**Kick-off: enclosed automated liquid handling workstation**

A group of contract laboratories prepares samples by hand in 96-well plates and can't staff the evening runs. It wants an enclosed benchtop pipetting robot. It runs its machines itself and pays for every repair.

**Work**
- 96 channels at once, up to 200 µL each, with disposable tips of 5.15 mm mouth. The machine fits and discards them itself. Allow 1,000 N for seating a full set.
- 24 positions for ANSI/SLAS labware (127.76 x 85.48 mm, wells at 9 mm).
- At least ten positions hold plates that the machine can carry itself, up to 0.5 kg each. One of them stands over a bought magnetic bead separator.
- A sideways move between any two positions takes 2.5 s at most.

**Place**
- A bench bay 1.6 m wide, 0.8 m deep and 1.35 m high, handholds fitted and front open. Screen (22 inch, VESA 100) and keyboard may stand outside the bay, on the right.
- At most 160 kg; four people lift it.
- One 230 V outlet, 700 W.

**Safety**
- IEC 61010-1, including its stability and handle tests.
- At least 250 mm of free height at the front for loading. The front stays locked while anything moves, and a stop brings all axes to rest within 0.5 s.
- Half a litre spilt on the deck must not reach the electrics.

**Repair**
- One technician exchanges any power or control unit from behind, with hand tools, without lifting the machine or disturbing its alignment.

**Money**
- 80 machines a year. Build cost below €20,000 each, and no more than €15,000 for all tooling together.

Processes and suppliers are open. Please come back with a layout, the load cases and an honest list of what still needs testing.

**Design reasoning**

## What 96 tips at once demand

Seating tips sets the structure: 1,000 N down on the deck and 1,000 N up on whatever carries the head. I expect about 420 N in use, still to be measured. A carried plate weighs only 5 N.

With 140 x 106 mm per position, six columns by four rows span 700 x 318 mm between outer centres. The axes travel 710 x 328 mm.

## Who moves: head or deck

| Choice | Alternative | Why it loses |
|---|---|---|
| Fixed deck, moving head | Deck moves under a fixed head | 840 mm of deck plus 700 mm of travel is 1,540 mm, before walls and handholds |
| Bridge on two X beams | One rear beam, cantilevered arm | At the front end of travel 1,000 N acts 464 mm from the beam: 464 N m of twist |
| Ball screw for Z | Belt, as on X and Y | 1,000 N x 14.3 mm = 14.3 N m; a 1.9 N m motor through 4:1 gives about 6.8 |
| Four corner screws for the pistons | One central screw | Four neighbouring piston holes leave 9.4 mm between them; the nut needs 10.4 |
| Gripper on the head | A second bridge | It needs its own beams, drives and cables; the head's gripper gives up only the left column |

The X beams hang under the roof, so the seating force closes through roof, posts and deck. At the front end of travel the front beam takes 1,000 x 464/574 = 808 N. One extrusion, 30 x 120 mm with 8 mm chords, has I = 1.88 million mm⁴. Without the roof's help it bends 808 x 1,010³/(48 x 70,000 x 1.88 million) = 0.13 mm.

## 96 pistons on one ram

A 3 mm piston needs 200/7.07 = 28.3 mm for 200 µL, so the stroke is 30 mm. The pistons hang by their heads in a ram plate and float sideways to find their seals. An acetal block holds seals and pressed-in nozzles. The head's base bears on brass inserts, so its four screws don't clamp acetal.

Another 8 mm of ram travel pushes four sprung rods, and these drive a stripper plate. Its three levels release 32 tips at a time. I estimate stripping at 395 N for tips, 96 N for seals and 56 N for springs: 547 N of the 600 N rated.

## Force and torque, axis by axis

The moving masses, 26.5 kg on X and 16.7 kg on Y, are estimates. Both axes start and stop in 0.12 s. Friction and the motor's own inertia come on top, so X draws on its peak force to start. The forces of X and Y hold at low speed; what their motors give at full speed, 1,067 and 800 rpm, has to be checked.

| Axis | Needs | Has |
|---|---|---|
| X, 400 mm/s | 26.5 x 3.3 = 88 N | 100 N from 0.40 N m of a 1.9 N m motor, through 4:1; 150 N at peak |
| Y, 300 mm/s | 16.7 x 2.5 = 42 N | 60 N; 0.24 of 1.2 N m, through 4:1 |
| Z, 80 mm/s | 1,000 N, at low speed | 0.88 of 1.9 N m, 5 mm lead |
| Plunger, 15 mm/s | 547 N | 600 N; about 0.27 of 1.2 N m, 2:1 belt, 2 mm lead |

The gearboxes cut the load's inertia at the motor sixteenfold. Their shafts are rated for 450 N across; two belt strands at 150 N pull 300 N. The Z screw stands 30 mm behind the head's centre. Guide blocks 110 mm apart take that 30 N m as 273 N a pair. Z has a spring brake; the plunger's screws lock themselves.

## Carrying plates past the tips

A bought lift and servo gripper hang at the head's right. The fingers take a plate 20 mm left of its middle, which keeps it clear of the head. Twenty positions are in reach. Eleven are fitted for plates, and the left column takes tip racks loaded by hand. Silicone pads at 20 N hold about 2 x 20 x 0.6 = 24 N against 5 N of plate.

## Door, spill and stop

The door rises 300 mm on two rails. Two 35 N balancers carry its estimated 7 kg. A guard lock is to hold it shut during motion. On a stop the controller ramps the axes down in 0.12 s, and a relay cuts the drives after 0.3 s. The encoders of X, Y, Z and plunger stay powered, so these axes keep their place.

A 3 mm foam kerb rings the nests. It holds (1,008 x 634 - 24 x 138 x 102) x 3 mm³, less 0.1 L for the steel apron: 0.8 L.

## Pieces at 80 a year

The tooling limit rules out moulded covers. It leaves room for two extrusion dies, one for posts and one for all four beams.

| Family | Material | Process and what it asks |
|---|---|---|
| Chassis | S235 | Sawn tube, welded; 19 deck seats faced in one plane afterwards |
| Covers, hood, sleds | 5052-H32, 1 to 2 mm | Laser and brake; bend reliefs, oversize holes |
| Posts, beams | 6063-T6 | Extruded; rail seats and shoulders milled |
| Deck, roof | 6061-T6, 8 and 6 mm | Laser; dowel holes reamed or routed |
| Gantry and head plates | 6061-T6 | Mostly milled, some laser-cut; dowels set squareness |
| Nests | 6061-T6, acetal | Milled, underside first |
| Cylinder block | Acetal | Milled; nozzle seats reamed |
| Nozzles, pistons | Stainless 316 | Turned; headed and ground |
| Windows | Acrylic | Laser |

Rails, screws, motors, bearings, belts, seals, lift, gripper, supplies, drivers, computer and console are bought.

## Cables that travel

The harness climbs inside the rear left post. Three drag chains serve bridge, carriage and head. The X chain's lower run glides in the header's flange. Cables are tied at both ends of each chain.

## Building and repairing it

Base, deck and posts come first. Head, Z column and bridge are built up into one gantry with the roof and lowered onto the posts. Harness, hood, door and panels follow.

For repair, four screws free the rear cover. The supplies stand on one sled. Drivers, relay, control board and computer stand on another, held by two screws. Both come out backward below the chassis tubes. The supply sled is lifted a few millimetres first, because the screw heads under it drop into the floor.

## Check against the brief

The model that follows doesn't yet have the brakes that X and Y need. They hold up its release.

| Target | Verdict |
|---|---|
| 96 channels, 200 µL | Met: 30 mm of stroke gives 212 µL |
| Fits and discards tips | To be tested: about 420 N to seat, 547 of 600 N to strip. Used tips go back into their racks; the buyer has yet to say whether that counts as discarding |
| 24 positions; ten for carried plates | Met: 24; 11, one over the magnet |
| 0.5 kg plate | Met: 24 N of grip, 40 N of lift |
| 1,000 N seating | Drive met. Deck to be tested: the outer columns stand 70 mm beyond the nearest cross tube |
| Move in 2.5 s | Met: 700/400 + 0.12 = 1.9 s; even a ramp of 0.7 s, for 15 N plus friction, would do |
| Bay 1.6 x 0.8 x 1.35 m | Met: 1,454 over the bars, 716 deep, 1,195 high with the door up; screen and keyboard on a bought arm at the right |
| 160 kg | To be weighed: budget 120 kg, my estimate nearer 137 |
| 230 V, 700 W | Not shown: supplies rated 600 + 100 W, and their losses come on top. The axes' joint draw has to be worked out, capped to keep the mains within 700 W, and tested |
| Rest of IEC 61010-1 | Not shown: earthing, insulation, heat and single faults have to be assessed and tested |
| Stability, 250 N | To be tested: I estimate tipping forward at 330 N. The front feet stand ahead of the legs, on sole plates as long as the rear ones. Under the legs, 62 mm further back, they would give 1,344 x 62/1,195 = 70 N less: 260 N, too close for an estimate |
| Handle test | To be tested: at 137 kg each bar takes 1,344 N at 65.5 mm, 186 MPa in its 16.9 mm spigot. The bars are of heat-treated stainless 1.4057, which yields at 600 MPa or more; 303 is easier to turn, but good for only 190 |
| Front opening 250 mm, locked | Opening met: 300 mm. Lock not shown: the control board drives its bolt. It has to hold without power, and open only once every axis is proved at rest |
| Stop in 0.5 s | Met by design while the controller works: 0.12 s. Missed if it fails: the drives are cut at 0.3 s, and only friction then slows X and Y. X would need 26.5 x 0.4/0.2 = 53 N of it, so both motors must get spring brakes on that relay; their torque, weight and current have to be worked out, and so has the room for Y's: 15 mm are free behind its motor, and a brake like Z's takes 29 |
| 0.5 L spill | Volume met inside the kerb: 0.8 L. The apron covers three openings in the deck there, so its joint must be tight all round, which is to be tested. Beside the kerb, also to be tested: the leads of barcode reader and door lock pass the deck there, in sealed cable glands, as loose grommets would let a spill through. A gland closes only on a round cable, so the lock's six wires share one sheath. The harness passes inside the rear posts: their feet stand in a bead of silicone sealant, and rubber plugs close their unused lower holes, 9 mm above the deck |
| Rear service | Met for the units in the base: two sleds. Lift and gripper have built-in drivers, which are reached with the rear panel off and the head driven to the back. The rear opening is then 328 - 173 = 155 mm behind the head's centre, and the farthest screws 28 mm in front of it: 183 mm to reach. The exchange is still to be tried |
| €20,000; €15,000 tooling | Not costed: parts and tooling have to be priced before release. Bent sheet, one die for all beams and bought drives serve it |

Stripping stays open: it leaves only 9% of the plunger's force, on estimates. Once measured, it may need a higher rating, for which motor, screws and nuts have to be checked. A trade-off I accept: the endless pump belt can't be changed without lifting off the head's top. The four driver leads fit each other's sockets, as do the five sensor leads. Matching labels aren't in the model yet, and after a repair the controller must try each axis at a crawl.

design.py (build123d, millimetres) builds the pieces and their assembly, and ends with product, the parts list, where each made piece names the folder of its shop programs. Its other words: bodies: what moves as one, the first standing still; joins: how the copies of a body hold; joints: a tree, each at 0 in the pose drawn; stops: copies that meet at the end of a range; couples: gears, screws, belts and cables; followers: pushed along until they touch; springs: their two ends; cables: drawn only; order: each copy with the way it comes from, and how far; show: about six seconds of the product at work; yearly: how many are made in a year; spec: the ratings, loads, sizes and flows of such a product; drives: what moves each axis; tools: tool points with their payload. Part 1 of 6:

FILE: design.py
"""Enclosed liquid handling workstation: a 96-channel head and a plate gripper on a gantry over a deck of 24 nests."""
import math
from collections import Counter
from functools import cache

from build123d import *


# ---------------------------------------------------------------- standards
PITCH = {3: 0.5, 4: 0.7, 5: 0.8, 6: 1, 8: 1.25, 12: 1.75, 16: 2}  # ISO metric coarse threads
CLEAR = {3: 3.4, 4: 4.5, 5: 5.5, 6: 6.6, 8: 9, 12: 13, 16: 17}  # ISO 273 clearance holes
FLOAT = {4: 5.5, 5: 6.6, 8: 11, 12: 15, 16: 20}  # oversize holes, where welded or folded pieces meet
COUNTERBORE = {3: (6.5, 3.4), 4: (8, 4.4), 5: (10, 5.4)}  # for ISO 4762 heads: diameter, depth
CAP_HEAD = {3: 5.5, 4: 7, 5: 8.5, 8: 13}
HEX_KEY = {3: 2.5, 4: 3, 5: 4, 6: 5, 8: 6}
NUT = {3: (5.5, 2.4), 4: (7, 3.2), 5: (8, 4.7), 12: (18, 6)}  # across flats, height
SINK = 2.24  # ISO 10642 head, in thread diameters
LEAD_IN = 0.5
EDGE_BREAK = 0.3  # on the cut edges of the outer sheets, which hands meet
WASHER_T, PLAIN_WASHER_T = 0.9, 0.8  # DIN 127 B and ISO 7089, M4
CLINCH_HOLE, STUD_HOLE, STANDOFF_HOLE = 5.4, 4, 4.2  # self-clinching nut and stud M4, and standoff M3
INSERT_D, INSERT_L = 5, 8  # threaded insert M4
PLATE_L, PLATE_W, WELL_PITCH = 127.76, 85.48, 9  # ANSI/SLAS 1 and 4
CHANNELS = [((i - 5.5) * WELL_PITCH, (j - 3.5) * WELL_PITCH) for j in range(8) for i in range(12)]
NEMA_SIDE, NEMA_BOLTS, NEMA_PILOT, NEMA_FLANGE = 56.4, 47.14, 38.1, 5  # NEMA 23
MOTOR_SHAFT_D, MOTOR_SHAFT_L, SHAFT_FLAT = 8, 21, 3.5
GEARBOX_L, GEAR_SHAFT_D, GEAR_SHAFT_L, GEAR_SHAFT_FLAT = 45, 12, 34, 5.5  # planetary 4:1 of X and Y, with a NEMA 23 face and its own two bearings
LONG_MOTOR, SHORT_MOTOR, BRAKE_L, ENCODER_L = 76, 56, 29, 18
RAIL_PITCH, RAIL_H, RAIL_SEAT = 60, 15, 9.7  # size 15 profile rail; the seat is that of its screws
BLOCK_H, BLOCK_L, BLOCK_W, BLOCK_BOLTS = 28, 61.4, 34, 26
MINI_H, MINI_BLOCK_L, MINI_BOLTS, MINI_SEAT, MINI_THREAD = 13, 34.7, (15, 20), 3.5, 3.5  # size 12 miniature rail
VESA = 100
UP, DOWN, FRONT, BACK, LEFT, RIGHT = (0, 0, 1), (0, 0, -1), (0, -1, 0), (0, 1, 0), (-1, 0, 0), (1, 0, 0)
SIDES = (-1, 1)
ON_FLOOR = (Align.CENTER, Align.CENTER, Align.MIN)


def grid(xs, ys):
    return [(x, y) for y in ys for x in xs]


def pair(half, middle=0):
    return middle - half, middle + half


def square(side, x=0, y=0):
    return grid(pair(side / 2, x), pair(side / 2, y))


# ---------------------------------------------------------------- base
BASE_X, BASE_FRONT, BASE_REAR, BASE_R = 602, -334, 346, 35  # half width, faces, corner
BASE_Z, BASE_TOP = 38, 216
SKIN, SKIN_BEND = 1.5, 3  # cover sheet; outer radius of its bends
SEAM_FRONT, SEAM_REAR, SEAM_GAP = -220, 260, 0.5
RIM, SIDE_RIM, HEM, HEM_HOLE, RELIEF = 24, 30, 20, 12, (2, 5)  # top and bottom flanges of the base covers
END_SCREW_X, SIDE_SCREW_Y = (-450, -150, 150, 450), (-110, 20, 150)
RUNNER_X, RUNNER_W, RUNNER_H, RUNNER_Y = 228, 32, 20, (-312, 330)  # two channels stiffen the floor pan and guide the control sled
RUNNER_SCREWS = grid(pair(RUNNER_X), (-300, -60, 80, 310))
TAB_X, TAB_W, TAB_H, TAB_SCREW_Z = (-525, -RUNNER_X, RUNNER_X, 525), 30, 24, 55  # the rear cover comes off from behind, for service
PORT_X, PORT_Z, PORT_D, USB_PLUG = (290, 340, 390), 95, 22, (12, 4.5)  # two USB sockets and one for the network
VENT_D, VENT_Z, VENT_PITCH, VENT_ROWS = 5.5, 125, (20, 13), (17, 18, 19, 18, 17)
STOP_AT, STOP_D = (398, 159), 22  # x, z
POWER_AT, POWER_D = (82, 188), 16  # y, z
FAN_AT, FAN_BOLTS, FAN_BORE = (-300, 118), 71.5, 76  # x, z
INLET_AT, INLET_CUT, INLET_BOLTS = (-480, 110), (27.5, 47.5), 40  # IEC 60320 C14
CORD_GRIP_AT, CORD_GRIP_HOLE, CORD_D, CORD_SPACING = (45, 76), 20, 5, 7  # y, z of the console's two leads
PAN_Z, PAN_T = BASE_Z + SKIN, 2
PAN_TOP = PAN_Z + PAN_T
RIM_GAP, STRIP_W, STRIP_H = 2, 6, 3  # the covers' rims clear the deck, and squeeze a foam strip
KERB_X, KERB_Y, RIM_STRIP_Y = 510, (-317, 329), (-218, 226)  # the strip rings the nests: a seal at front and rear, an open kerb at the sides; it holds back 0.8 L
DECK_TOP, DECK_T, DECK_INSET = BASE_TOP - SKIN - RIM_GAP, 8, 5
DECK_Z = DECK_TOP - DECK_T
APRON_Y, APRON_T = (-309, -204), 1
APRON_WINDOWS, APRON_WINDOW_Y = ((-495, -175), (-160, 160), (175, 495)), (-298, -222)  # in the deck

# Welded chassis
TUBE, TUBE_WALL, TUBE_R, DEEP_TUBE = 40, 1.5, 3, 80
PAD_Y, PAD_Z, PAD_T = (95, 205), (70, 166), 10  # behind the console's mount
LEG_X, LEG_Y = BASE_X - SKIN - PAD_T - TUBE / 2, (-196, 216)
SOLE_T, SOLE_SIZE, SOLE_SCREWS, HEEL = 10, (48, 90), (4, 22), 100  # the plate under each leg; the front ones reach forward to HEEL, the rear ones back
LEG_Z = PAN_TOP + SOLE_T
CROSS_X, SIDE_TUBE_Z = (-280, 0, 280), 120
SEAT_SIDE, SEAT_T = 24, 8  # the deck lies on seats that are milled in one plane after welding
SEAT_X, SEAT_Y, CHASSIS_TOP = (-535, *CROSS_X, 535), (-97, 9, 115), DECK_Z - SEAT_T
DECK_SEATS = grid(SEAT_X, LEG_Y) + grid(CROSS_X, SEAT_Y)
HANGERS, HANGER_D, HANGER_L = grid(pair(RUNNER_X), LEG_Y), 12, CHASSIS_TOP - DEEP_TUBE - PAN_TOP - SKIN  # the runners hang from the long tubes
FOOT_OFFSETS, FOOT_D = (-84, 84), 50  # front, rear
BAR_OFFSET, BAR_Z, BAR_D, BAR_L, BAR_STUD, BAR_HOLE_AT = 12, 78, 22, 122, 46, 95
BAR_SPIGOT_D, BAR_SPIGOT_L, BAR_RELIEF = 16.9, 25, 4  # the plain part of its stud, and the thread's relief behind it
COLLAR_D, COLLAR_T = 36, 3
SOCKET_D, SOCKET_L = 28, 54
SOCKET_MOUTH = (17, 22)  # the plain bore for the bar's spigot: diameter, depth
LEGS = grid(pair(LEG_X), LEG_Y)
FEET = grid(pair(LEG_X), [y + offset for y, offset in zip(LEG_Y, FOOT_OFFSETS)])

# ---------------------------------------------------------------- deck
COLUMN_X = [140 * (i - 2.5) for i in range(6)]
ROW_Y = [106 * j - 150 for j in range(4)]
NEST_SIZE, NEST_POCKET, NEST_GUIDE, NEST_SIDE_GUIDE, NEST_LEAD = (138, 102), (128.2, 86), 22, 40, 2
NEST_PIN_X, DOWEL_D, DOWEL_L = 50, 4, 12
TIP_NEST, PLATE_NEST, RAISED_NEST, HIGH_NEST = (5, 4), (13, 35), (12, 19), (28, 19)  # floor, guides
NEST_WINDOW_X, NEST_WINDOW_Y, MAGNET_WINDOW = 56, (9, 38), (110, 74)
NEST_LEG, NEST_LEG_H, NEST_LEGS, MAGNET_BLOCK_H, RING_MAGNET = 16, 16, grid(pair(62), pair(36)), 13, (8, 4, 3)
TIP_PLACES = grid(COLUMN_X[:2], ROW_Y) + grid(COLUMN_X[2:5], ROW_Y[2:3]) + grid(COLUMN_X[2:4], ROW_Y[3:])
RAISED_PLACE, HIGH_PLACE = (COLUMN_X[4], ROW_Y[0]), (COLUMN_X[5], ROW_Y[0])
PLATE_PLACES = [p for p in grid(COLUMN_X, ROW_Y) if p not in TIP_PLACES + [RAISED_PLACE, HIGH_PLACE]]
PINNED_PLACES = TIP_PLACES + PLATE_PLACES + [HIGH_PLACE]
RACK_H, TIPS_H, DEEP_PLATE_H, LOW_PLATE_H = 52, 12, 44, 28
TIP_L, TIP_MOUTH, TIP_DEPTH = 51, 5.15, 7.5  # 200 uL tip; a nozzle enters it so far, and seals 1.5 short of that or beyond
LEAD_HOLE = 10  # for a sensor lead's grommet
CABLE_GLAND = (12, 1.5, 15, 18, 6.5)  # thread, pitch, across flats, height, bore
READER_AT, READER_POST, READER_H, READER_LEAD = (-520, -32), (16, 94), 26, (-520, -8)

# ---------------------------------------------------------------- chamber
WALL_X, WALL_Y, CORNER_R = 596, 328, 30
ROOF_TOP, ROOF_T = 894, 6
ROOF_Z = ROOF_TOP - ROOF_T
POST_W, POST_D, POST_WALL, POST_INNER_WALL, POST_BOSS = 76, 68, 2, 4, 7
POST_X, POST_L, MID_Z = WALL_X - POST_W, ROOF_Z - DECK_TOP, (ROOF_Z + DECK_TOP) / 2
POST_PORTS = [(9, 9), (9, 59), (67, 59)]  # screw bosses
POST_WAY, POST_WAY_D, DECK_WAY_D, POST_EXIT_Z = (36, 34), 34, 38, 312  # the harness's way
PANEL_T, LINER_T, FIN_T, FIN_L = 3, 1.5, 6, 30  # side panel, the wall behind it, the post's fin
PANEL_Y, PANEL_Z = 259, (BASE_TOP + 0.5, ROOF_Z - 0.5)
SIDE_WINDOW, SIDE_WINDOW_Z, SIDE_WINDOW_R = (410, 385), 491, 10
CAP_Y, CAP_Z, CAP_D, CAP_H, CAP_STUD = 242, 283, 20, 14, 15
CAP_NECK, CAP_PIN_HOLE = 9, 3.2
CAPS = [p for p in grid((-CAP_Y, 0, CAP_Y), (-CAP_Z, 0, CAP_Z)) if p != (0, 0)]
LAMP_Z, LAMP_L, LAMP_BOLTS, LAMP_T = 732, 300, 280, 10
REAR_PANEL_X, REAR_PANEL_T, REAR_SCREW_AT = 540, 1.2, 9
REAR_STAND, REAR_FLANGE, REAR_TOP_SCREWS = 15, 30, grid((-350, 0, 350), (322,))
REAR_PANEL_Y = WALL_Y + REAR_STAND + REAR_PANEL_T
ROOF_RECESS_Y, ROOF_OPENING = -319, ((-500, 500), (-175, 292))
HEADER_X, HEADER_Y, HEADER_Z, HEADER_FLANGES = 460, ROOF_RECESS_Y, 734, (33, 24)  # its lower flange is the trough of the X chain
HEADER_SCREW_X, DRIVER_HOLE = (-440, -150, 440), 9
GLIDE_X, GLIDE_W, GLIDE_T = (-390, 400), 20, 1.5  # the strip on which the chain slides
HOOD_X, HOOD_Y, HOOD_H, HOOD_R, HOOD_FLANGE, HOOD_T = 572, (-182, 308), 186, 40, 30, 1.2
HOOD_SCREWS = grid(pair(555), (-140, 40, 220))
CAMERA_AT, CAMERA_Z = (-532, -214), 698

# ---------------------------------------------------------------- door
DOOR_X, DOOR_H, DOOR_Z, DOOR_LIFT, DOOR_TRAVEL = 516, 677, 218, 239, 300  # DOOR_Z: its lower edge when shut
PANE_T, DOOR_FRAME_T, PANE_HOLE = 4, 2, 10  # the screws' heads pass through the pane, and clamp the frame alone
DOOR_BACK = PANE_T + DOOR_FRAME_T - WALL_Y
DOOR_WINDOW, DOOR_WINDOW_Z, DOOR_WINDOW_R = (834, 434), 294, 30
DOOR_RAIL_Y, DOOR_RAIL_L, DOOR_RAIL_SCREWS = -298, 574, (-275, -175, -75, 75, 175, 275)
CARRIER_Z, CARRIER_T, CARRIER_H, CARRIER_SCREWS = pair(120, MID_Z - DOOR_Z - DOOR_TRAVEL / 2), 18, 34, 10  # above the door's lower edge
CARRIER_SINK = 3  # its screws' heads lie flush
CARRIER_X = POST_X - MINI_H - CARRIER_T / 2
HANDLE_X, HANDLE_Y, HANDLE_END_Y, HANDLE_Z, HANDLE_SECTION, HANDLE_R = 614, -362, -276, 55, (12, 30), 45
SPACER_X, SPACER_D = (-440, 0, 440), 16
SPACER_L = -WALL_Y - HANDLE_Y - HANDLE_SECTION[0]
BALANCER_X, BALANCER_L, BALANCER_DROP, BALANCER_SCREW_Y = 472, 343, 39, -313
SWITCH_Y, SWITCH_Z, SWITCH_SIZE, SWITCH_BOLTS, SWITCH_GAP, LOCK_BOLT = -272, 415, (84, 20, 20), 70, 2, 8  # the door's lock
POST_PLUGS = grid((-318,), (257, 285, 313))  # y, z: three screws low in the left post's inner face
MAGNET_BOLTS, MAGNET_W, MAGNET_FOOT = 30, 13, 4  # its coded actuator, which faces it when the door is shut
MAGNET_X, MAGNET_Z = SWITCH_SIZE[2] + SWITCH_GAP + MAGNET_W / 2 - POST_X, SWITCH_Z - DOOR_Z

# ---------------------------------------------------------------- gantry
BEAM_W, BEAM_H, BEAM_WALL, BEAM_CHORD = 30, 120, 2, 8  # one extrusion for X and Y
CHORD = (BEAM_H - BEAM_CHORD) / 2
SHOULDER_H, RAIL_W = 2, 15  # each rail is pushed against a shoulder that is milled with its seat
BUFFER_D, BUFFER_H, BUFFER_STUD = 12, 27, 7  # stop posts of door and ram
STOP_SIZE, STOP_FOOT, STOP_POST, STOP_SCREWS, STOP_AXIS = (42, 14, 24), 8, 12, (19, 35), 14  # end stops of X, Y and Z
CUSHION_D, CUSHION_L, CUSHION_STUD = 15, 15, 10  # 300 N/mm: X at full speed sinks 2.9 into its two, Y 2.7 into one, Z at its peak force 5.7
HOME_H, HOME_FOOT, HOME_SCREWS, HOME_EARLY = 26, 4, 8, 4  # a home switch looks across 2 mm at the plate that passes its end, so far before the stop
X_AT, X_ENDS = COLUMN_X[3], (COLUMN_X[0] - 5, COLUMN_X[-1] + 5)  # head centre as it stands, and its limits
Y_AT, Y_ENDS = ROW_Y[1], (ROW_Y[0] - 5, ROW_Y[-1] + 5)
Z_AT, Z_HALF = 358, 90  # the nozzles' ends
X_BEAM_L, X_BEAM_Y, X_BEAM_Z = 1010, (-265, 309), ROOF_Z - BEAM_H / 2
X_BEAM_SCREWS, X_BLOCK_SPAN, X_DRIVE, X_WAY = (-470, -235, 0, 235, 470), 132, (-468, 480), (-380, -33)
ROOF_PINS, ROOF_SLOT_L = grid(pair(350), X_BEAM_Y), 6  # each X beam has its left dowel in a hole of the roof, and its right one in a slot along the beam
BRIDGE_X, BRIDGE_HALF, YOKE_T, YOKE_W = 13, 119, 16, 36  # BRIDGE_X: its middle, from the head's
YOKE_ROWS, YOKE_SCREWS = ((-11, 13), (-11, 11)), 7  # front and rear: each corner has two rows of two screws and a dowel
REAR_STOP_T, REAR_STOP_RIM = 10, 10  # a plate on each end of the rear X beam carries a second cushion
BRIDGE_TOP = ROOF_Z - BEAM_H - BLOCK_H - YOKE_T
BRIDGE_END_T, BRIDGE_END_Z = 5, (-126, -24)
Y_BEAM_X = pair(BRIDGE_HALF - BEAM_W / 2, BRIDGE_X)
Y_BEAM_ENDS = (X_BEAM_Y[0] - YOKE_W / 2, X_BEAM_Y[1] + YOKE_W / 2)
Y_BEAM_L, Y_BEAM_MID = Y_BEAM_ENDS[1] - Y_BEAM_ENDS[0], sum(Y_BEAM_ENDS) / 2
Y_BLOCKS, Y_DRIVE, Y_WAY, Y_ARM = (-35, 70), (274, -278), (214, 30), 20

# Belt drives of X and Y: HTD 3M, 15 wide
BELT_W, BELT_PLANE, BELT_TEETH, BELT_PITCH, BELT_LAND, BELT_BACK = 15, 20, 30, 3, 13.94, 15.12
PULLEY_HUB, PULLEY_FLANGE, PULLEY_FACE, DRIVE_HUB_D, DRIVE_FLANGE_D = 7, 1.2, 16.3, 23, 32
BRACKET_W, BRACKET_H, BRACKET_WEB, BRACKET_LEG, BRACKET_SCREWS = 60, 44, 6, 12, 14
SLIDE_X, SLIDE_W, SLIDE_T, SLIDE_SCREWS, SLIDE_SLOT = (-50, 14), 24, 10, (-40, -24), 10
ARM_SIZE, ARM_SCREWS, CLAMP_SCREWS, CLAMP_T = (40, 28), 12, grid(pair(12), pair(10.7)), 5
ARM_H = BEAM_H / 2 + BLOCK_H - BELT_BACK

# Drag chains
CHAIN_W, CHAIN_H, CHAIN_WALL, CHAIN_R, CHAIN_TAB, CHAIN_LINK = 27, 26, 2.5, 58.75, 12, 20
CHAIN_SCREWS, CHAIN_TOOTH, MOTOR_CABLE_D = pair(6), (6, 3), 8  # each end link has two screws, and teeth for cable ties
X_CHAIN_Y, Y_CHAIN_X, LUG_T, LUG_X = -302.5, -125, 3, -32  # LUG_X: from the middle of the bridge, as are the next
X_CHAIN_SPARE = 25  # its fixed link lies so far left of the stroke's middle
LUG_SCREWS, LUG_FOOT, LUG_TIES = grid((-28, -10), (-9,)), (-34, -3), (-56, 8)
LUG_SLOT, LUG_SLOT_W, LUG_FINGER = (-108, -64), 10, 6  # the cables drop through it, between the trough and the yoke
Z_CHAIN_W, Z_CHAIN_H, Z_CHAIN_Y = 22, 19, 8.5  # it hangs between the pump's motor and the ribs
Z_CHAIN_FIXED, Z_CHAIN_MOVING = -12, 364  # its end links: under the left cheek, from the carriage plate; beside the right rib, from the nozzles' ends
ANCHOR_T, ANCHOR_RIM, ANCHOR_SCREWS, CHAIN_HANGER_SCREWS = 6, 7, grid((50,), pair(15, Z_CHAIN_MOVING)), grid((26, 42), (20,))
TRAY_Y, TRAY_SCREWS, TRAY_W, TRAY_H = (-10, 230), (20, 200), 36, 66
TRAY_SCREW_Z = CHAIN_H + 2 * CHAIN_R + SKIN - BLOCK_H - BEAM_H / 2

# Y carriage and Z drive, from the carriage plate's underside over the head's centre
CARRIAGE_Z, WEB = BRIDGE_TOP + BLOCK_H, 12  # WEB: thickness of plate, cheeks and column
CARRIAGE_X, CARRIAGE_Y, CARRIAGE_GAP_Y = (-147, 144), (-58, 112), -6
FORK_PLAY, FORK_LEAD = 1, 3  # a side, between the column and the laser-cut slot of the carriage plate; the slot's lead-in
CARRIAGE_WAY, CHEEK_WAY, WAY_D, CHEEK_WINDOW = (Y_CHAIN_X, -30), (-18, 34), 28, ((26, 78), (44, 86))
CHEEK_SLOT = (CHEEK_WAY[0] - WAY_D / 2, 16)  # the Z drive's cables pass at its front, the head's at its rear
COLUMN_HALF, COLUMN_Y, COLUMN_Z = 60, 100, (-276, 116)
CHEEK_X, CHEEK_TOE, CHEEK_TOP_Y = COLUMN_HALF + WEB / 2, 18, -2
CHEEK_FOOT_SCREWS, CHEEK_TOP_SCREWS, COLUMN_SCREWS, COLUMN_TOP_SCREWS = (-40, 55, 88), (12, 55, 88), (26, 48, 82), pair(12)
CHEEK_FOOT_PINS, CHEEK_TOP_PINS, COLUMN_PINS, LONG_DOWEL = (-50, 72), (33, 72), (65, 104), 20  # only the right cheek is dowelled to the two plates
Z_RAIL_X, Z_BLOCKS = 40, (253, 363)  # the blocks, above the nozzles' ends
STRIKER_SIZE, STRIKER_Z, STRIKER_SCREWS = (20, 30, 22), 300, 8  # on the back of the Z slide
SCREW_Y, SCREW_LEAD, SCREW_THREAD, SCREW_COLLAR, JOURNAL, DRIVE_END = 30, 5, 245, (14, 5), 26, 14
CROWN_T, THRUST_D, THRUST_W, SHIM_T = 23, 26, 8, 0.3  # bearing plate; bearings 7000; the shim is chosen so that the stool clamps them
CROWN_TOP = COLUMN_Z[1] + CROWN_T
SPIGOT_H, SPIGOT_PLAY = 3, 0.03  # the stool's spigot centres the motor in the bearings' bore
SHOULDER_Z = CROWN_TOP - SPIGOT_H - 2 * THRUST_W
STOOL_SIDE, STOOL_H, STOOL_FLOOR, COUPLING_Z, COUPLING_L, COUPLING_SCREWS = 60, 46, 5, 9, 30, (6, 24)

# ---------------------------------------------------------------- head, from the nozzles' ends
NOZZLE_D, NOZZLE_TIP, NOZZLE_CONE, NOZZLE_SHANK, NOZZLE_BORE = 5.15, 4.65, 10, 7, 1.6
TIP_RING, TIP_RING_Z, TIP_RING_GROOVE = (3.2, 1), 3, (3.3, 1.4)  # O-ring: bore and cord; its groove: root and width
STRIPPER_SIZE, STRIPPER_T, STRIPPER_HOLE, EJECT = (116, 100), 4, 6, 8
STRIPPER_STEP, STRIPPER_STEP_X = 0.5, (18, 36)  # three levels break the tips loose 32 at a time
BLOCK_Z, CYLINDER_SIZE = 13, (124, 76, 50)
NOZZLE_PRESS, NOZZLE_GROOVE = 0.08, (2, 0.2)  # interference; width and depth
PISTON_D, PISTON_L, PISTON_HEAD, CYLINDER_D, NOZZLE_SEAT = 3, 77, (5, 2), 3.3, 4
GLAND, GLAND_LEAD, SEAL_D = (5.5, 2.4), 0.3, 5.9  # each gland squeezes its lip seal 0.2 a side; the head's base only closes it
KEEPER_SIZE, KEEPER_T, KEEPER_GAP, KEEPER_PAD_T, KEEPER_SCREWS = (108, 70), 3, 3, 1.5, grid((-36, 0, 36), pair(18))
KEEPER_FOAM = "firm microcellular polyurethane, 200 to 300 kPa when squeezed by a third"
CYLINDER_SCREWS, CYLINDER_PINS = grid(pair(56), pair(18)), grid(pair(56), (0,))
DOWEL_GRIP, DOWEL_PLAY, DOWEL_SUNK = 0.02, 0.05, 6  # a dowel's press and slip holes, under and over its size, and how deep it is pressed
PIN_PRESS, PIN_SLIP, DATUM = DOWEL_D - DOWEL_GRIP, DOWEL_D + DOWEL_PLAY, (BLOCK_W + DOWEL_D) / 2  # DATUM: two dowels so far beside a rail are the edge that its blocks lie against
HEAD_PIN_X = 28
HEAD_HALF, HEAD_BASE_T, HEAD_TOP_Z, HEAD_TOP_T = 62, 10, 163, 8
HEAD_BASE_Z = BLOCK_Z + CYLINDER_SIZE[2]
HEAD_FLOOR = HEAD_BASE_Z + HEAD_BASE_T
HEAD_SCREW_Z = (HEAD_BASE_Z + HEAD_BASE_T / 2, HEAD_TOP_Z + HEAD_TOP_T / 2)
HEAD_SIDE_T, HEAD_SIDE_Z, HEAD_SIDE_FRONT, HEAD_SIDE_SCREWS, HEAD_END_SCREWS = 6, (61, 174), -59, pair(37), (-55, 0, 55)
COVER_T, COVER_Z, COVER_SCREWS = 1.5, 27, grid(pair(40), (117,))
COVER_STAYS, STAY_L, STAY_THREAD = grid((-36, 0, 36), (35,)) + grid((-54, 0, 54), (55,)), HEAD_HALF - CYLINDER_SIZE[1] / 2, 6
RAM_SIZE, RAM_T, RAM_AT, STROKE = (112, 120), 14, 107, 30
LEAD_SCREWS, LEAD, LEAD_NUT_BOLTS = grid(pair(42), pair(47)), 2, 8
LEAD_NUT_SCREWS = [(u, y) for x, y in LEAD_SCREWS for u in pair(LEAD_NUT_BOLTS, x)]
LEAD_BEARING, UPPER_SEAT, LOWER_SEAT, SUPPORT_T = (5, 16, 5), 15.99, 16.02, 1  # 625: bore, outside, width; its seats; the ring between it and the thread
EJECTOR_RODS, ROD_D, ROD_HOLE, SPRING_L, EJECTOR_HEAD = grid(pair(22), pair(44)), 5, 5.3, 16, 3
STOP_PIN = (5, 20)
EJECT_Z = HEAD_FLOOR + SPRING_L + EJECTOR_HEAD  # where the ram meets the ejector
ROD_L = HEAD_FLOOR + EJECT - BLOCK_Z
PUMP_MOTOR, PUMP_IDLERS, PUMP_BELT_Z, PUMP_BELT_W = (0, -33), grid(pair(16), (-16,)), 155.5, 10
TENSIONER, TENSION_SLOT, ROLLER_W = (-46, 0), 14, 11  # the roller that tightens the pump's belt
PUMP_RADII = (12.48, 6.11, 8)  # GT2: over 40 teeth, over 20 teeth, idler
PUMP_BUFFER, PUMP_HOME, PUMP_HOME_LEAD, PUMP_STOP = (-12, 45), (14, 46), (20, 16), (0, -47)
SLIDE_PLATE_T, SLIDE_PLATE_HALF, SLIDE_PLATE_TOP = 10, 58, 394
RIB_X, RIB_T, RIB_DEPTHS, RIB_KNEE = 40, 10, (40, 18), 260  # two ribs keep the nozzles level while tips are seated
RIB_SCREWS, RIB_FOOT_Y = (185, 245, 305, 365), 29
CLIP_Y, CLIP_Z, CLIP_BORE, CLIP_EAR, CLIP_T = 50, (290, 220), 14, 7, 1.5  # two P-clips grip the head's cables
CLIP_SCREWS = grid((CLIP_Y - CLIP_BORE / 2 - CLIP_EAR,), CLIP_Z)
HEAD_ROOF = HEAD_TOP_Z + HEAD_TOP_T
NUT_BRACKET, NUT_D, NUT_FLANGE_T, NUT_PCD = (44, 52, 30), 24, 10, 32
NUT_BRACKET_SCREWS = grid(pair(12), pair(8, SLIDE_PLATE_TOP - NUT_BRACKET[2] / 2))
NUT_BOLTS = square(NUT_PCD * math.sqrt(0.5))
EYE_AT, EYE_H, EYE_TILT = (0, HEAD_HALF + SLIDE_PLATE_T / 2), 9, 30  # the labware sensor looks forward, at the nest under the raised head

# Plate gripper, at the head's right
LIFT_SIZE, LIFT_Z, LIFT_STROKE, LIFT_SCREWS, LIFT_TABLE_T = (28, 68, 98), 96, 75, grid(pair(28), (110, 150)), 8
GRIP_X, GRIP_SIZE, GRIP_SCREWS = 116, (44, 66, 28), grid((-14, 0), pair(22))
CARRY_X = GRIP_X + 20  # the middle of a carried plate: it clears tips, nozzles and head at every height of the lift, and still lies between the pads
GRIP_TOP = LIFT_Z - LIFT_TABLE_T
JAW_Y, JAW_T, JAW_Z, JAW_STROKE = 49, 8, 42, 8  # the open jaws' outer faces
FINGER_SIZE, FINGER_T, FINGER_Z, FINGER_SCREWS, GRIP_PAD = (50, 40), 4, 17, grid(pair(7.5), (50,)), (14, 2)
FINGER_STEM, FINGER_FOOT = 28, 18
JAW_SCREWS, CASE_SCREWS = grid(pair(10), (68,)), grid((-22, 0, 22), (64.5,))  # the heads that show on jaws and body

# ---------------------------------------------------------------- console
ARM_ROOT, ARM_L, ARM_TURN, CONSOLE_TURN = (645, 148), 410, -22, -6
SWING, PAN = (-6, 74), (-15, 60)
MOUNT_BOLTS = grid(pair(40), (84, 152))
PIVOT_D, KNUCKLE_D, PEG_D, PEG_AT = 20, 56, 6, 19
SHELF_Z, ELBOW_Z, COLUMN_W = 85, 400, 128
MONITOR_SIZE, MONITOR_AT, MONITOR_TURN, MONITOR_DEPTH = (540, 314), (12, -126, 485), (-7.4, -1.9, -4.7), 48
BEZEL = (19, 19, 28)  # sides, top, bottom
KEYBOARD_SIZE, KEYBOARD_Y, TRAY_TOP, KEY_PITCH = (450, 142), -385, 226, 19
POCKET_AT, POCKET_DEPTH = (115, -94, 230), 36
TRAY_BOLTS, TRAY_HEEL = grid(pair(40), (-82, -30)), -18

# ---------------------------------------------------------------- electrics on the floor pan
MOTOR_SUPPLY, MOTOR_SUPPLY_AT, MOTOR_SUPPLY_BOLTS = (225, 124, 41), (-380, 110), grid(pair(75), pair(25))
LOGIC_SUPPLY, LOGIC_SUPPLY_AT, LOGIC_SUPPLY_BOLTS = (129, 97, 30), (-332, -30), grid((-13.5,), pair(16.5))
SLED_X, SLED_Y, SLED_TAIL, SLED_SCREWS = (-500, -255), (-95, 190), ((-370, -280), 265), grid((-350, -300), (252,))  # both supplies slide out backward on it
SLED_POSTS, SLED_POST_H, DRIP_T, DRIP_EAVES = grid((-490, -265), (-86, 181)), 60, 1, 6
SLED_TOP = PAN_TOP + SKIN
CONTROL_X, CONTROL_Y, CONTROL_RIM = RUNNER_X - RUNNER_W / 2 - 1, (-102, 328), 10  # the rest slides out backward on a second sled, between the runners
CONTROL_NOSE, CONTROL_SCREWS, HOLD_DOWN = 15, grid(pair(197), (316,)), (-75, CONTROL_RIM + 2.5)  # its nose runs under a stud in each runner: y, z
DRIVER_AT, DRIVER_BOLTS = [(-150 + 100 * k, -35) for k in range(4)], 112
RELAY_AT, RELAY_BOLTS, RELAY_H = (-125, 215), 84, 36
SUPPLY_PLUG_AT, SUPPLY_PLUG_BOLTS, SUPPLY_PLUG_H = (-125, 298), 38, 26
FUSES_AT, FUSES_BOLTS, FUSES_H, FUSE_X = (-52, 275), 74, 24, (-20, -12, -4, 4, 12, 20)
COMPUTER_AT, COMPUTER_BOLTS, SOCKET_X = (95, 225), (204, 90), [18 * (k - 4.5) for k in range(10)]
TIE_AT, TIE_BORE = (-190, 125), 32  # the P-clip that ties the harness to the sled
TIE_STUD = (TIE_AT[0] + TIE_BORE / 2 + CLIP_EAR, TIE_AT[1])
BOARD_SIZE, BOARD_T, BOARD_CORNER, BOARD_AT, STANDOFF_H = (150, 100), 1.6, 3, (-60, 105), 12
BOARD_HOLES = grid(pair(70), pair(45)) + grid((0,), pair(22))
EARTH_AT, TERMINAL_T = (-480, 260), 0.8
LUG_STACK = TERMINAL_T + WASHER_T  # a lock washer on a ring terminal
BOND_X, BOND_Y, BOND_Z, BOND_REACH, DECK_BOND = -400, -60, 70, 50, (535, 130)  # earth studs of the covers, and the deck's screw
BOARD_PLUGS = {  # keyed plugs on the control board
    "X driver": (-48, -40), "Y driver": (-24, -40), "Z driver": (0, -40), "pump driver": (24, -40), "computer": (48, -40),
    "X home": (-52, 40), "Y home": (-37, 40), "Z home": (-22, 40), "pump home": (-7, 40), "labware sensor": (8, 40),
    "left lamp": (24, 40), "right lamp": (38, 40), "fan": (52, 40), "supply": (66, -14), "brake feed": (66, 2), "brake": (66, 18), "door lock": (66, 32),
    "stop signal": (-66, 20), "start": (-66, -18),
}


def bolt_field(spans, at=(0, 0)):
    return grid(pair(spans[0] / 2, at[0]), pair(spans[1] / 2, at[1]))


def shifted(points, at):
    return [(x + at[0], y + at[1]) for x, y in points]


def rail_layout(ends, blocks):
    """Middle and length of a rail whose blocks, at these offsets, run between these ends."""
    return (sum(ends) + sum(blocks)) / 2, ends[1] - ends[0] + blocks[1] - blocks[0] + 60


def rail_holes(length):
    count = int((length - 12) // RAIL_PITCH) + 1
    return [(k - (count - 1) / 2) * RAIL_PITCH for k in range(count)]


def arm_stops(ends, arm):
    """Where the two stop blocks' faces stand, for a belt arm at this offset that runs between these ends."""
    return [end + arm + side * (ARM_SIZE[0] / 2 + CUSHION_L) for side, end in zip(SIDES, ends)]


def stop_screws(faces):
    return [face + side * x for side, face in zip(SIDES, faces) for x in STOP_SCREWS]


X_BLOCKS = pair(X_BLOCK_SPAN / 2, BRIDGE_X)
X_RAIL_MID, X_RAIL_L = rail_layout(X_ENDS, X_BLOCKS)
Y_RAIL_MID, Y_RAIL_L = rail_layout(Y_ENDS, Y_BLOCKS)
Z_RAIL_MID, Z_RAIL_L = rail_layout(pair(Z_HALF, Z_AT - CARRIAGE_Z), Z_BLOCKS)
DOOR_STOPS = pair((DOOR_TRAVEL + CARRIER_Z[1] - CARRIER_Z[0] + MINI_BLOCK_L + BUFFER_D) / 2)
X_STOPS, Y_STOPS = arm_stops(X_ENDS, BRIDGE_X), [Y_BEAM_MID - y for y in arm_stops(Y_ENDS, Y_ARM)[::-1]]  # along their beams
Z_STOPS = pair(Z_HALF + STRIKER_SIZE[1] / 2 + CUSHION_L, Z_AT + STRIKER_Z - CARRIAGE_Z)
X_HOME, Y_HOME = X_ENDS[1] + BRIDGE_X + BRIDGE_HALF - HOME_EARLY, Y_BEAM_MID - Y_ENDS[1] - CARRIAGE_Y[1] + HOME_EARLY
Z_HOME = Z_AT + Z_HALF + SLIDE_PLATE_TOP - CARRIAGE_Z - HOME_EARLY
X_CHAIN_FIXED, Y_CHAIN_FIXED = BRIDGE_X + LUG_X + CHAIN_TAB - X_CHAIN_SPARE, sum(Y_ENDS) / 2 + Y_ARM
POST_SCREWS = [(sx * (POST_X + x), sy * (WALL_Y - y)) for sx, sy in grid(SIDES, SIDES) for x, y in POST_PORTS]
HARNESS_AT = (-POST_X - POST_WAY[0], WALL_Y - POST_WAY[1])
SWITCH_LEAD = (-POST_X - 12, POST_D + 16 - WALL_Y)  # leaves room for a spanner between gland and post
COVER_FIXINGS = grid(END_SCREW_X, (BASE_FRONT + HEM_HOLE,)) + grid(pair(BASE_X - HEM_HOLE), SIDE_SCREW_Y)
SOLE_FIXINGS = [(x, y + dy) for x, y in LEGS for dy in SOLE_SCREWS]
MOTOR_SUPPLY_FIXINGS, LOGIC_SUPPLY_FIXINGS = shifted(MOTOR_SUPPLY_BOLTS, MOTOR_SUPPLY_AT), shifted(LOGIC_SUPPLY_BOLTS, LOGIC_SUPPLY_AT)
EARTH_FIXINGS = [EARTH_AT, *grid((BOND_X,), (BASE_FRONT + BOND_REACH, BASE_REAR - BOND_REACH)), *grid(pair(BASE_X - BOND_REACH), (BOND_Y,)), DECK_BOND]
FLANGED = [(at, DRIVER_BOLTS) for at in DRIVER_AT] + [(RELAY_AT, RELAY_BOLTS), (FUSES_AT, FUSES_BOLTS), (SUPPLY_PLUG_AT, SUPPLY_PLUG_BOLTS)]
FLANGE_FIXINGS = [(x, v) for (x, y), span in FLANGED for v in pair(span / 2, y)] + bolt_field(COMPUTER_BOLTS, COMPUTER_AT) + [TIE_STUD]
NEST_PINS = [(u, y) for x, y in PINNED_PLACES for u in pair(NEST_PIN_X, x)]
CARRIAGE_BOLTS = [p for x, y in grid(Y_BEAM_X, Y_BLOCKS) for p in square(BLOCK_BOLTS, x, y)]
SLIDE_BOLTS = [p for x, z in grid(pair(Z_RAIL_X), Z_BLOCKS) for p in square(BLOCK_BOLTS, x, z)]
YOKE_BOLTS = [p for x in pair(X_BLOCK_SPAN / 2) for p in square(BLOCK_BOLTS, x)]
YOKE_FEET = [grid([u for x in pair(BRIDGE_HALF - BEAM_W / 2) for u in pair(YOKE_SCREWS, x)], rows) for rows in YOKE_ROWS]
BRIDGE_END_SCREWS = grid(pair(BRIDGE_HALF - BEAM_W / 2), (-BEAM_H / 2 - CHORD, -BEAM_H / 2))
YOKE_DATUM, BRIDGE_PIN_Y = grid(pair(X_BLOCK_SPAN / 2), (DATUM,)), [y + row for y, rows in zip(X_BEAM_Y, YOKE_ROWS) for row in rows]
REAR_STOP_SCREWS, REAR_CUSHION = grid((0,), (0, -CHORD)), (0, BRIDGE_TOP + YOKE_T / 2 - X_BEAM_Z)
HEADER_FIXINGS = grid(HEADER_SCREW_X + tuple(X_CHAIN_FIXED - CHAIN_TAB + x for x in CHAIN_SCREWS), (X_CHAIN_Y,))
CARRIAGE_DATUM, SLIDE_DATUM = grid((Y_BEAM_X[1] + DATUM,), Y_BLOCKS), grid((Z_RAIL_X - DATUM,), Z_BLOCKS)
HEAD_PINS = grid(pair(HEAD_PIN_X), HEAD_SCREW_Z)
CROWN_SCREWS = grid(pair(CHEEK_X), CHEEK_TOP_SCREWS) + grid(COLUMN_TOP_SCREWS, (COLUMN_Y + WEB / 2,))
Y_ARM_X = Y_BEAM_X[1] - BEAM_W / 2 - BELT_PLANE
X_ARM_Y = BEAM_W / 2 + BELT_PLANE  # from the yoke's middle
DOOR_SCREWS = [(x, h) for x, z in grid(pair(CARRIER_X), CARRIER_Z) for h in pair(CARRIER_SCREWS, z)]


# ================================================================ features
def facing(way, points):
    return [Location(Plane(origin=p, z_dir=way)) for p in points]


def on_z(z, points, way=UP):
    return facing(way, [(x, y, z) for x, y in points])


def on_y(y, points, way=FRONT):
    return facing(way, [(x, y, z) for x, z in points])


def on_x(x, points, way=RIGHT):
    return facing(way, [(x, y, z) for y, z in points])


def drilled(spots, d, depth):
    with Locations(spots):
        Cylinder(d / 2, depth, align=(Align.CENTER, Align.CENTER, Align.MAX), mode=Mode.SUBTRACT)


def blind_tapped(spots, m, depth):
    """Thread to depth, and the core hole three pitches further."""
    drilled(spots, m - PITCH[m], depth + 3 * PITCH[m])
    drilled(spots, m, depth)


def counterbored(spots, m, depth):
    drilled(spots, CLEAR[m], depth)
    drilled(spots, *COUNTERBORE[m])


def pin_seat(spots, d, depth=DOWEL_SUNK):
    """A blind reamed hole, with room under the dowel."""
    drilled(spots, d, depth + 2)


def coned(spots, top, bottom):
    with Locations(spots):
        Cone(bottom / 2, top / 2, (top - bottom) / 2, align=(Align.CENTER, Align.CENTER, Align.MAX), mode=Mode.SUBTRACT)


def countersunk(spots, m, depth):
    drilled(spots, CLEAR[m], depth)
    coned(spots, SINK * m, CLEAR[m])


def seat(spots, d, depth):
    """A bore with a lead-in."""
    drilled(spots, d, depth)
    coned(spots, d + 2 * LEAD_IN, d)


def slab(xs, ys, zs, mode=Mode.ADD):
    with Locations((sum(xs) / 2, sum(ys) / 2, sum(zs) / 2)):
        Box(abs(xs[1] - xs[0]), abs(ys[1] - ys[0]), abs(zs[1] - zs[0]), mode=mode)


def disc(d, zs, at=((0, 0),), mode=Mode.ADD):
    with Locations([(x, y, sum(zs) / 2) for x, y in at]):
        Cylinder(d / 2, abs(zs[1] - zs[0]), mode=mode)


def oblong(xs, ys, r, mode=Mode.ADD):
    with Locations((sum(xs) / 2, sum(ys) / 2)):
        RectangleRounded(xs[1] - xs[0], ys[1] - ys[0], r, mode=mode)


def punched(points, d):
    with Locations(points):
        Circle(d / 2, mode=Mode.SUBTRACT)


def rounded_outline(corners):
    """A sketch through corners (x, y, radius)."""
    with BuildSketch() as outline:
        Polygon(*[c[:2] for c in corners], align=None)
        for x, y, r in corners:
            if r:
                fillet(outline.vertices().sort_by_distance((x, y, 0))[0], r)
    return outline.sketch


def folded(path, t, radii):
    """Section of a sheet whose outer face follows path, turning left by right angles of these outer radii."""
    ways = [(Vector(*b) - Vector(*a)).normalized() for a, b in zip(path, path[1:])]
    inward = [Vector(-w.Y, w.X) * t for w in ways]
    inner = [Vector(*p) + a + b for p, a, b in zip(path, [Vector(), *inward], [*inward, Vector()])]
    outside = [(*p, r) for p, r in zip(path, [0, *radii, 0])]
    inside = [(p.X, p.Y, r and r - t) for p, r in zip(inner, [0, *radii, 0])]
    return rounded_outline(outside + inside[::-1])


def break_edges(sheet, t, edge):
    """Breaks a sheet's outline and openings on both faces; holes for screws and clinch parts follow, and stay square. With no edge it is as the laser leaves it."""
    if edge:
        skin = sheet.faces().filter_by(lambda face: 2 * face.area > t * sum(e.length for e in face.edges()))
        rims = Counter(e for face in skin for e in face.edges())
        chamfer([e for e, faces in rims.items() if faces == 1], edge)


def turned(profile):
    """A piece turned about z from its (radius, z) outline."""
    with BuildPart() as piece:
        with BuildSketch(Plane.XZ):
            Polygon(*profile, align=None)
        revolve(axis=Axis.Z)
    return piece.part


def bush(d, bore, length, edge=LEAD_IN):
    return turned([(bore / 2, 0), (d / 2 - edge, 0), (d / 2, edge), (d / 2, length - edge), (d / 2 - edge, length), (bore / 2, length)])


# ================================================================ chassis
def box_tube(w, h, length):
    with BuildPart() as tube:
        with BuildSketch(Plane.YZ):
            RectangleRounded(w, h, TUBE_R)
            RectangleRounded(w - 2 * TUBE_WALL, h - 2 * TUBE_WALL, TUBE_R - TUBE_WALL, mode=Mode.SUBTRACT)
        extrude(amount=length / 2, both=True)
    return tube.part


def make_long_tube():
    with BuildPart() as tube:
        add(box_tube(TUBE, DEEP_TUBE, 2 * LEG_X - TUBE))
        drilled(on_z(DEEP_TUBE / 2, grid(SEAT_X, (0,))), CLEAR[6], TUBE_WALL)
    return tube.part


def make_cross_tube():
    with BuildPart() as tube:
        add(box_tube(TUBE, TUBE, LEG_Y[1] - LEG_Y[0] - TUBE))
        drilled(on_z(TUBE / 2, [(y - sum(LEG_Y) / 2, 0) for y in SEAT_Y]), CLEAR[6], TUBE_WALL)
    return tube.part


def make_deck_seat():
    with BuildPart() as pad:
        with BuildSketch():
            RectangleRounded(SEAT_SIDE, SEAT_SIDE, 2)
            punched([(0, 0)], 5)
        extrude(amount=SEAT_T)
    return pad.part


def make_side_tube():
    return box_tube(TUBE, TUBE, LEG_Y[1] - LEG_Y[0] - DEEP_TUBE)


def make_leg():
    with BuildPart() as leg:
        with BuildSketch():
            RectangleRounded(TUBE, DEEP_TUBE, TUBE_R)
            RectangleRounded(TUBE - 2 * TUBE_WALL, DEEP_TUBE - 2 * TUBE_WALL, TUBE_R - TUBE_WALL, mode=Mode.SUBTRACT)
        extrude(amount=CHASSIS_TOP - LEG_Z)
        drilled(on_x(TUBE / 2, [(BAR_OFFSET, BAR_Z - LEG_Z)]), SOCKET_D + 0.2, TUBE)
    return leg.part


def sole_plate(ends, foot):
    with BuildPart() as sole:
        with BuildSketch():
            oblong(pair(SOLE_SIZE[0] / 2), ends, 4)
        extrude(amount=SOLE_T)
        drilled(on_z(SOLE_T, [(0, foot)]), 12, SOLE_T)
        drilled(on_z(SOLE_T, grid((0,), SOLE_SCREWS)), 5, SOLE_T)
    return sole.part


def make_sole_plate():
    return sole_plate((-HEEL, SOLE_SIZE[1] / 2), FOOT_OFFSETS[0])


def make_rear_sole_plate():
    return sole_plate((-SOLE_SIZE[1] / 2, HEEL), FOOT_OFFSETS[1])


def make_bar_socket():
    with BuildPart() as sleeve:
        add(bush(SOCKET_D, 16, SOCKET_L))  # tapped M16
        seat(on_z(SOCKET_L, [(0, 0)]), *SOCKET_MOUTH)
    return sleeve.part


def make_pan_hanger():
    with BuildPart() as hanger:
        add(bush(HANGER_D, 0, HANGER_L))
        blind_tapped(on_z(0, [(0, 0)], DOWN), 5, 12)
    return hanger.part


def make_console_pad():
    with BuildPart() as pad:
        with BuildSketch():
            oblong([y - ARM_ROOT[1] for y in PAD_Y], [z - SIDE_TUBE_Z for z in PAD_Z], 5)
            oblong(pair(24), pair(26), 10, Mode.SUBTRACT)
        extrude(amount=PAD_T)
        drilled(on_z(PAD_T, shifted(MOUNT_BOLTS, (0, -SIDE_TUBE_Z))), 8, PAD_T)
    return pad.part

# ================================================================ base
def base_outline():
    oblong(pair(BASE_X - DECK_INSET), (BASE_FRONT + DECK_INSET, BASE_REAR - DECK_INSET), BASE_R - DECK_INSET)


def make_floor_pan(edge=EDGE_BREAK):
    """Four tabs stand up at its rear edge, for the rear cover's screws."""
    face, root = BASE_REAR - SKIN, BASE_REAR - 12
    with BuildPart() as pan:
        with BuildSketch():
            base_outline()
            with Locations(grid(TAB_X, (BASE_REAR,))):
                Rectangle(TAB_W + 4 * PAN_T, 2 * (BASE_REAR - root), mode=Mode.SUBTRACT)  # bend reliefs
            punched(FEET, FLOAT[12])
            punched(MOTOR_SUPPLY_FIXINGS + LOGIC_SUPPLY_FIXINGS + SLED_POSTS, 9)  # the heads under the supply sled drop into these
        extrude(amount=PAN_T)
        for x in TAB_X:
            extrude(Plane.YZ.offset(x) * folded([(root, 0), (face, 0), (face, TAB_H)], PAN_T, [2 * PAN_T]), amount=TAB_W / 2, both=True)
        break_edges(pan, PAN_T, edge)
        drilled(on_z(PAN_T, SOLE_FIXINGS + HANGERS), FLOAT[5], PAN_T)
        drilled(on_z(PAN_T, RUNNER_SCREWS), CLEAR[4], PAN_T)
        drilled(on_z(PAN_T, COVER_FIXINGS + EARTH_FIXINGS + SLED_SCREWS + CONTROL_SCREWS), CLINCH_HOLE, PAN_T)
        drilled(on_y(face, grid(TAB_X, (TAB_SCREW_Z - PAN_Z,)), BACK), CLINCH_HOLE, PAN_T)
    return pan.part


def make_runner():
    """Both legs have the hole for the stud, so that it serves on both sides."""
    x = RUNNER_W / 2
    with BuildPart() as runner:
        section = folded([(-x, RUNNER_H), (-x, 0), (x, 0), (x, RUNNER_H)], SKIN, [SKIN_BEND] * 2)
        extrude(Plane.XZ.offset(-RUNNER_Y[0]) * section, amount=RUNNER_Y[1] - RUNNER_Y[0], dir=BACK)
        drilled(on_z(SKIN, grid((0,), LEG_Y)), FLOAT[5], SKIN)
        drilled(on_z(SKIN, [(0, y) for _, y in RUNNER_SCREWS[::2]]), CLINCH_HOLE, SKIN)
        drilled(on_x(x, [HOLD_DOWN]) + on_x(-x, [HOLD_DOWN], LEFT), STUD_HOLE, SKIN)
    return runner.part


def make_control_sled():
    """A tray whose studs and standoffs lie flush underneath. All that stands on it passes under the rear long tube."""
    (front, rear), x = CONTROL_Y, CONTROL_X - SKIN_BEND
    half = [(x - 6, front, 3), (x, front + CONTROL_NOSE - 3, 0), (x, rear - SKIN_BEND, 0)]
    with BuildPart() as sled:
        with BuildSketch():
            add(rounded_outline(half + [(-u, y, r) for u, y, r in half[::-1]]))
            punched(FLANGE_FIXINGS, STUD_HOLE)
            punched(shifted(BOARD_HOLES, BOARD_AT), STANDOFF_HOLE)
        extrude(amount=SKIN)
        for path in ([(x - 1, 0), (CONTROL_X, 0), (CONTROL_X, CONTROL_RIM)], [(-CONTROL_X, CONTROL_RIM), (-CONTROL_X, 0), (1 - x, 0)]):
            extrude(Plane.XZ.offset(-front - CONTROL_NOSE) * folded(path, SKIN, [SKIN_BEND]), amount=rear - front - CONTROL_NOSE - RELIEF[1], dir=BACK)
        extrude(Plane.YZ * folded([(rear - SKIN_BEND - 1, 0), (rear, 0), (rear, CONTROL_RIM)], SKIN, [SKIN_BEND]), amount=CONTROL_X - RELIEF[1], both=True)
        drilled(on_z(SKIN, CONTROL_SCREWS), FLOAT[4], SKIN)
    return sled.part


def make_supply_sled():
    (x0, x1), (y0, y1), ((u0, u1), end) = SLED_X, SLED_Y, SLED_TAIL
    with BuildPart() as sled:
        with BuildSketch():
            add(rounded_outline([(x0, y0, 4), (x1, y0, 4), (x1, y1, 4), (u1, y1, 4), (u1, end, 4), (u0, end, 4), (u0, y1, 4), (x0, y1, 4)]))
            punched(MOTOR_SUPPLY_FIXINGS + SLED_POSTS + SLED_SCREWS, CLEAR[4])
            punched(LOGIC_SUPPLY_FIXINGS, CLEAR[3])
        extrude(amount=SKIN)
    return sled.part


def make_drip_shield():
    """Roofs the two supplies and their mains terminals."""
    with BuildPart() as shield:
        with BuildSketch():
            oblong(*[(low - DRIP_EAVES, high + DRIP_EAVES) for low, high in (SLED_X, SLED_Y)], 4)
            punched(SLED_POSTS, CLEAR[4])
        extrude(amount=DRIP_T)
    return shield.part


def cover_section(rim):
    height = BASE_TOP - BASE_Z
    return folded([(rim, height), (0, height), (0, 0), (HEM, 0)], SKIN, [SKIN_BEND] * 2)


def end_cover(wing):
    """A cover across the base with both rounded corners: its face on y = 0, its inside toward +y."""
    height, flanged = BASE_TOP - BASE_Z, POST_X - RELIEF[0]
    with BuildPart() as cover:
        extrude(folded([(-BASE_X, wing), (-BASE_X, 0), (BASE_X, 0), (BASE_X, wing)], SKIN, [BASE_R] * 2), amount=height)
        for z in (0, height):  # bend reliefs
            slab(pair(POST_X), pair(SKIN), pair(RELIEF[1], z), Mode.SUBTRACT)
        extrude(Plane.YZ * cover_section(RIM), amount=flanged, both=True)
    return cover.part


def make_front_cover(edge=EDGE_BREAK):
    vents = [((k - (n - 1) / 2) * VENT_PITCH[0], VENT_Z + (row - 2) * VENT_PITCH[1]) for row, n in enumerate(VENT_ROWS) for k in range(n)]
    with BuildPart() as cover:
        add(end_cover(SEAM_FRONT - BASE_FRONT - SEAM_GAP))
        drilled(on_y(0, shifted(vents, (0, -BASE_Z))), VENT_D, SKIN)
        break_edges(cover, SKIN, edge)
        drilled(on_y(0, [(BOND_X, BOND_Z - BASE_Z)]), STUD_HOLE, SKIN)  # its earth stud lies flush
        drilled(on_z(SKIN, grid(END_SCREW_X, (HEM_HOLE,))), FLOAT[4], SKIN)
        drilled(on_y(0, [(STOP_AT[0], STOP_AT[1] - BASE_Z)]), STOP_D + 0.3, SKIN)
    return cover.part


def make_rear_cover(edge=EDGE_BREAK):
    fan, inlet = [(-x, z - BASE_Z) for x, z in (FAN_AT, INLET_AT)]
    with BuildPart() as cover:
        add(end_cover(BASE_REAR - SEAM_REAR))
        with BuildSketch(Plane.XZ):
            for row in range(-4, 5):  # fan grille
                with Locations((fan[0], fan[1] + 8 * row)):
                    SlotOverall(round(math.sqrt(FAN_BORE**2 - (16 * row) ** 2)), 5)
            with Locations(inlet):
                RectangleRounded(*INLET_CUT, 1)
        extrude(amount=-SKIN, mode=Mode.SUBTRACT)
        break_edges(cover, SKIN, edge)
        drilled(on_y(0, [(-BOND_X, BOND_Z - BASE_Z)]), STUD_HOLE, SKIN)  # its earth stud lies flush
        drilled(on_y(0, square(FAN_BOLTS, *fan)), CLEAR[4], SKIN)
        drilled(on_y(0, grid(TAB_X, (TAB_SCREW_Z - BASE_Z,))), FLOAT[4], SKIN)
        drilled(on_y(0, [(-x, PORT_Z - BASE_Z) for x in PORT_X]), PORT_D + 0.3, SKIN)
        drilled(on_y(0, grid(pair(INLET_BOLTS / 2, inlet[0]), inlet[1:])), CLEAR[3], SKIN)
    return cover.part


def side_cover(side, edge, holes=()):
    """x runs along side * y of the machine; holes: (y, z, diameter)."""
    ends, height = (SEAM_FRONT, SEAM_REAR - SEAM_GAP), BASE_TOP - BASE_Z
    fin = WALL_Y - POST_D - FIN_L - 1
    with BuildPart() as cover:
        extrude(Plane.YZ.offset(side * sum(ends) / 2) * cover_section(SIDE_RIM), amount=(ends[1] - ends[0]) / 2, both=True)
        slab((side * fin, side * SEAM_REAR), (BASE_X - WALL_X + PANEL_T + LINER_T - 0.5, SIDE_RIM), pair(SKIN, height), Mode.SUBTRACT)  # notch for the rear post's fin
        break_edges(cover, SKIN, edge)
        drilled(on_z(SKIN, [(side * y, HEM_HOLE) for y in SIDE_SCREW_Y]), FLOAT[4], SKIN)
        for y, z, d in [(y + BAR_OFFSET, BAR_Z, FLOAT[16]) for y in LEG_Y] + [(BOND_Y, BOND_Z, STUD_HOLE), *holes]:
            drilled(on_y(0, [(side * y, z - BASE_Z)]), d, SKIN)
    return cover.part


def make_left_cover(edge=EDGE_BREAK):
    return side_cover(-1, edge)


def make_right_cover(edge=EDGE_BREAK):
    bolts = [(ARM_ROOT[1] + y, z, FLOAT[8]) for y, z in MOUNT_BOLTS]
    return side_cover(1, edge, bolts + [(*POWER_AT, POWER_D + 0.3), (*CORD_GRIP_AT, CORD_GRIP_HOLE)])


def make_carrying_bar():
    """Its spigot bears in the socket's mouth and takes the bending; the thread draws the shoulder onto the collar."""
    r, spigot, relief = BAR_D / 2, BAR_SPIGOT_D / 2, -BAR_SPIGOT_L - BAR_RELIEF
    with BuildPart() as bar:
        add(turned([(0, -BAR_STUD), (6.5, -BAR_STUD), (8, 1.5 - BAR_STUD), (8, relief), (6.5, relief), (6.5, -BAR_SPIGOT_L), (spigot, -BAR_SPIGOT_L), (spigot, 0),
                    (r, 0), (r, BAR_L - 1.5), (r - 1.5, BAR_L), (0, BAR_L)]))  # M16 stud
        drilled(on_y(-r, [(0, BAR_HOLE_AT)]), 4.2, BAR_D)  # for a tommy bar
    return bar.part


def make_bar_collar():
    with BuildPart() as collar:
        disc(COLLAR_D, (0, COLLAR_T))
        Hole((BAR_SPIGOT_D + 0.4) / 2)
    return collar.part


# ================================================================ deck
def make_deck():
    with BuildPart() as deck:
        with BuildSketch():
            base_outline()
            punched(grid(pair(HARNESS_AT[0]), HARNESS_AT[1:]), DECK_WAY_D)
            punched([READER_LEAD, SWITCH_LEAD], CABLE_GLAND[0])
            punched([DECK_BOND], 4)
            for window in APRON_WINDOWS:
                oblong(window, APRON_WINDOW_Y, 12, Mode.SUBTRACT)
            punched([READER_AT], CLEAR[5])
            punched(PINNED_PLACES, 5)
            punched(shifted(NEST_LEGS, RAISED_PLACE), 4)
            punched(NEST_PINS, PIN_PRESS)
        extrude(amount=DECK_T)
        countersunk(on_z(DECK_T, DECK_SEATS), 5, DECK_T)
        countersunk(on_z(0, POST_SCREWS, DOWN), 6, DECK_T)
    return deck.part


def make_apron():
    with BuildPart() as apron:
        with BuildSketch():
            RectangleRounded(2 * (KERB_X - STRIP_W - 1), APRON_Y[1] - APRON_Y[0], 3)
        extrude(amount=APRON_T)
    return apron.part
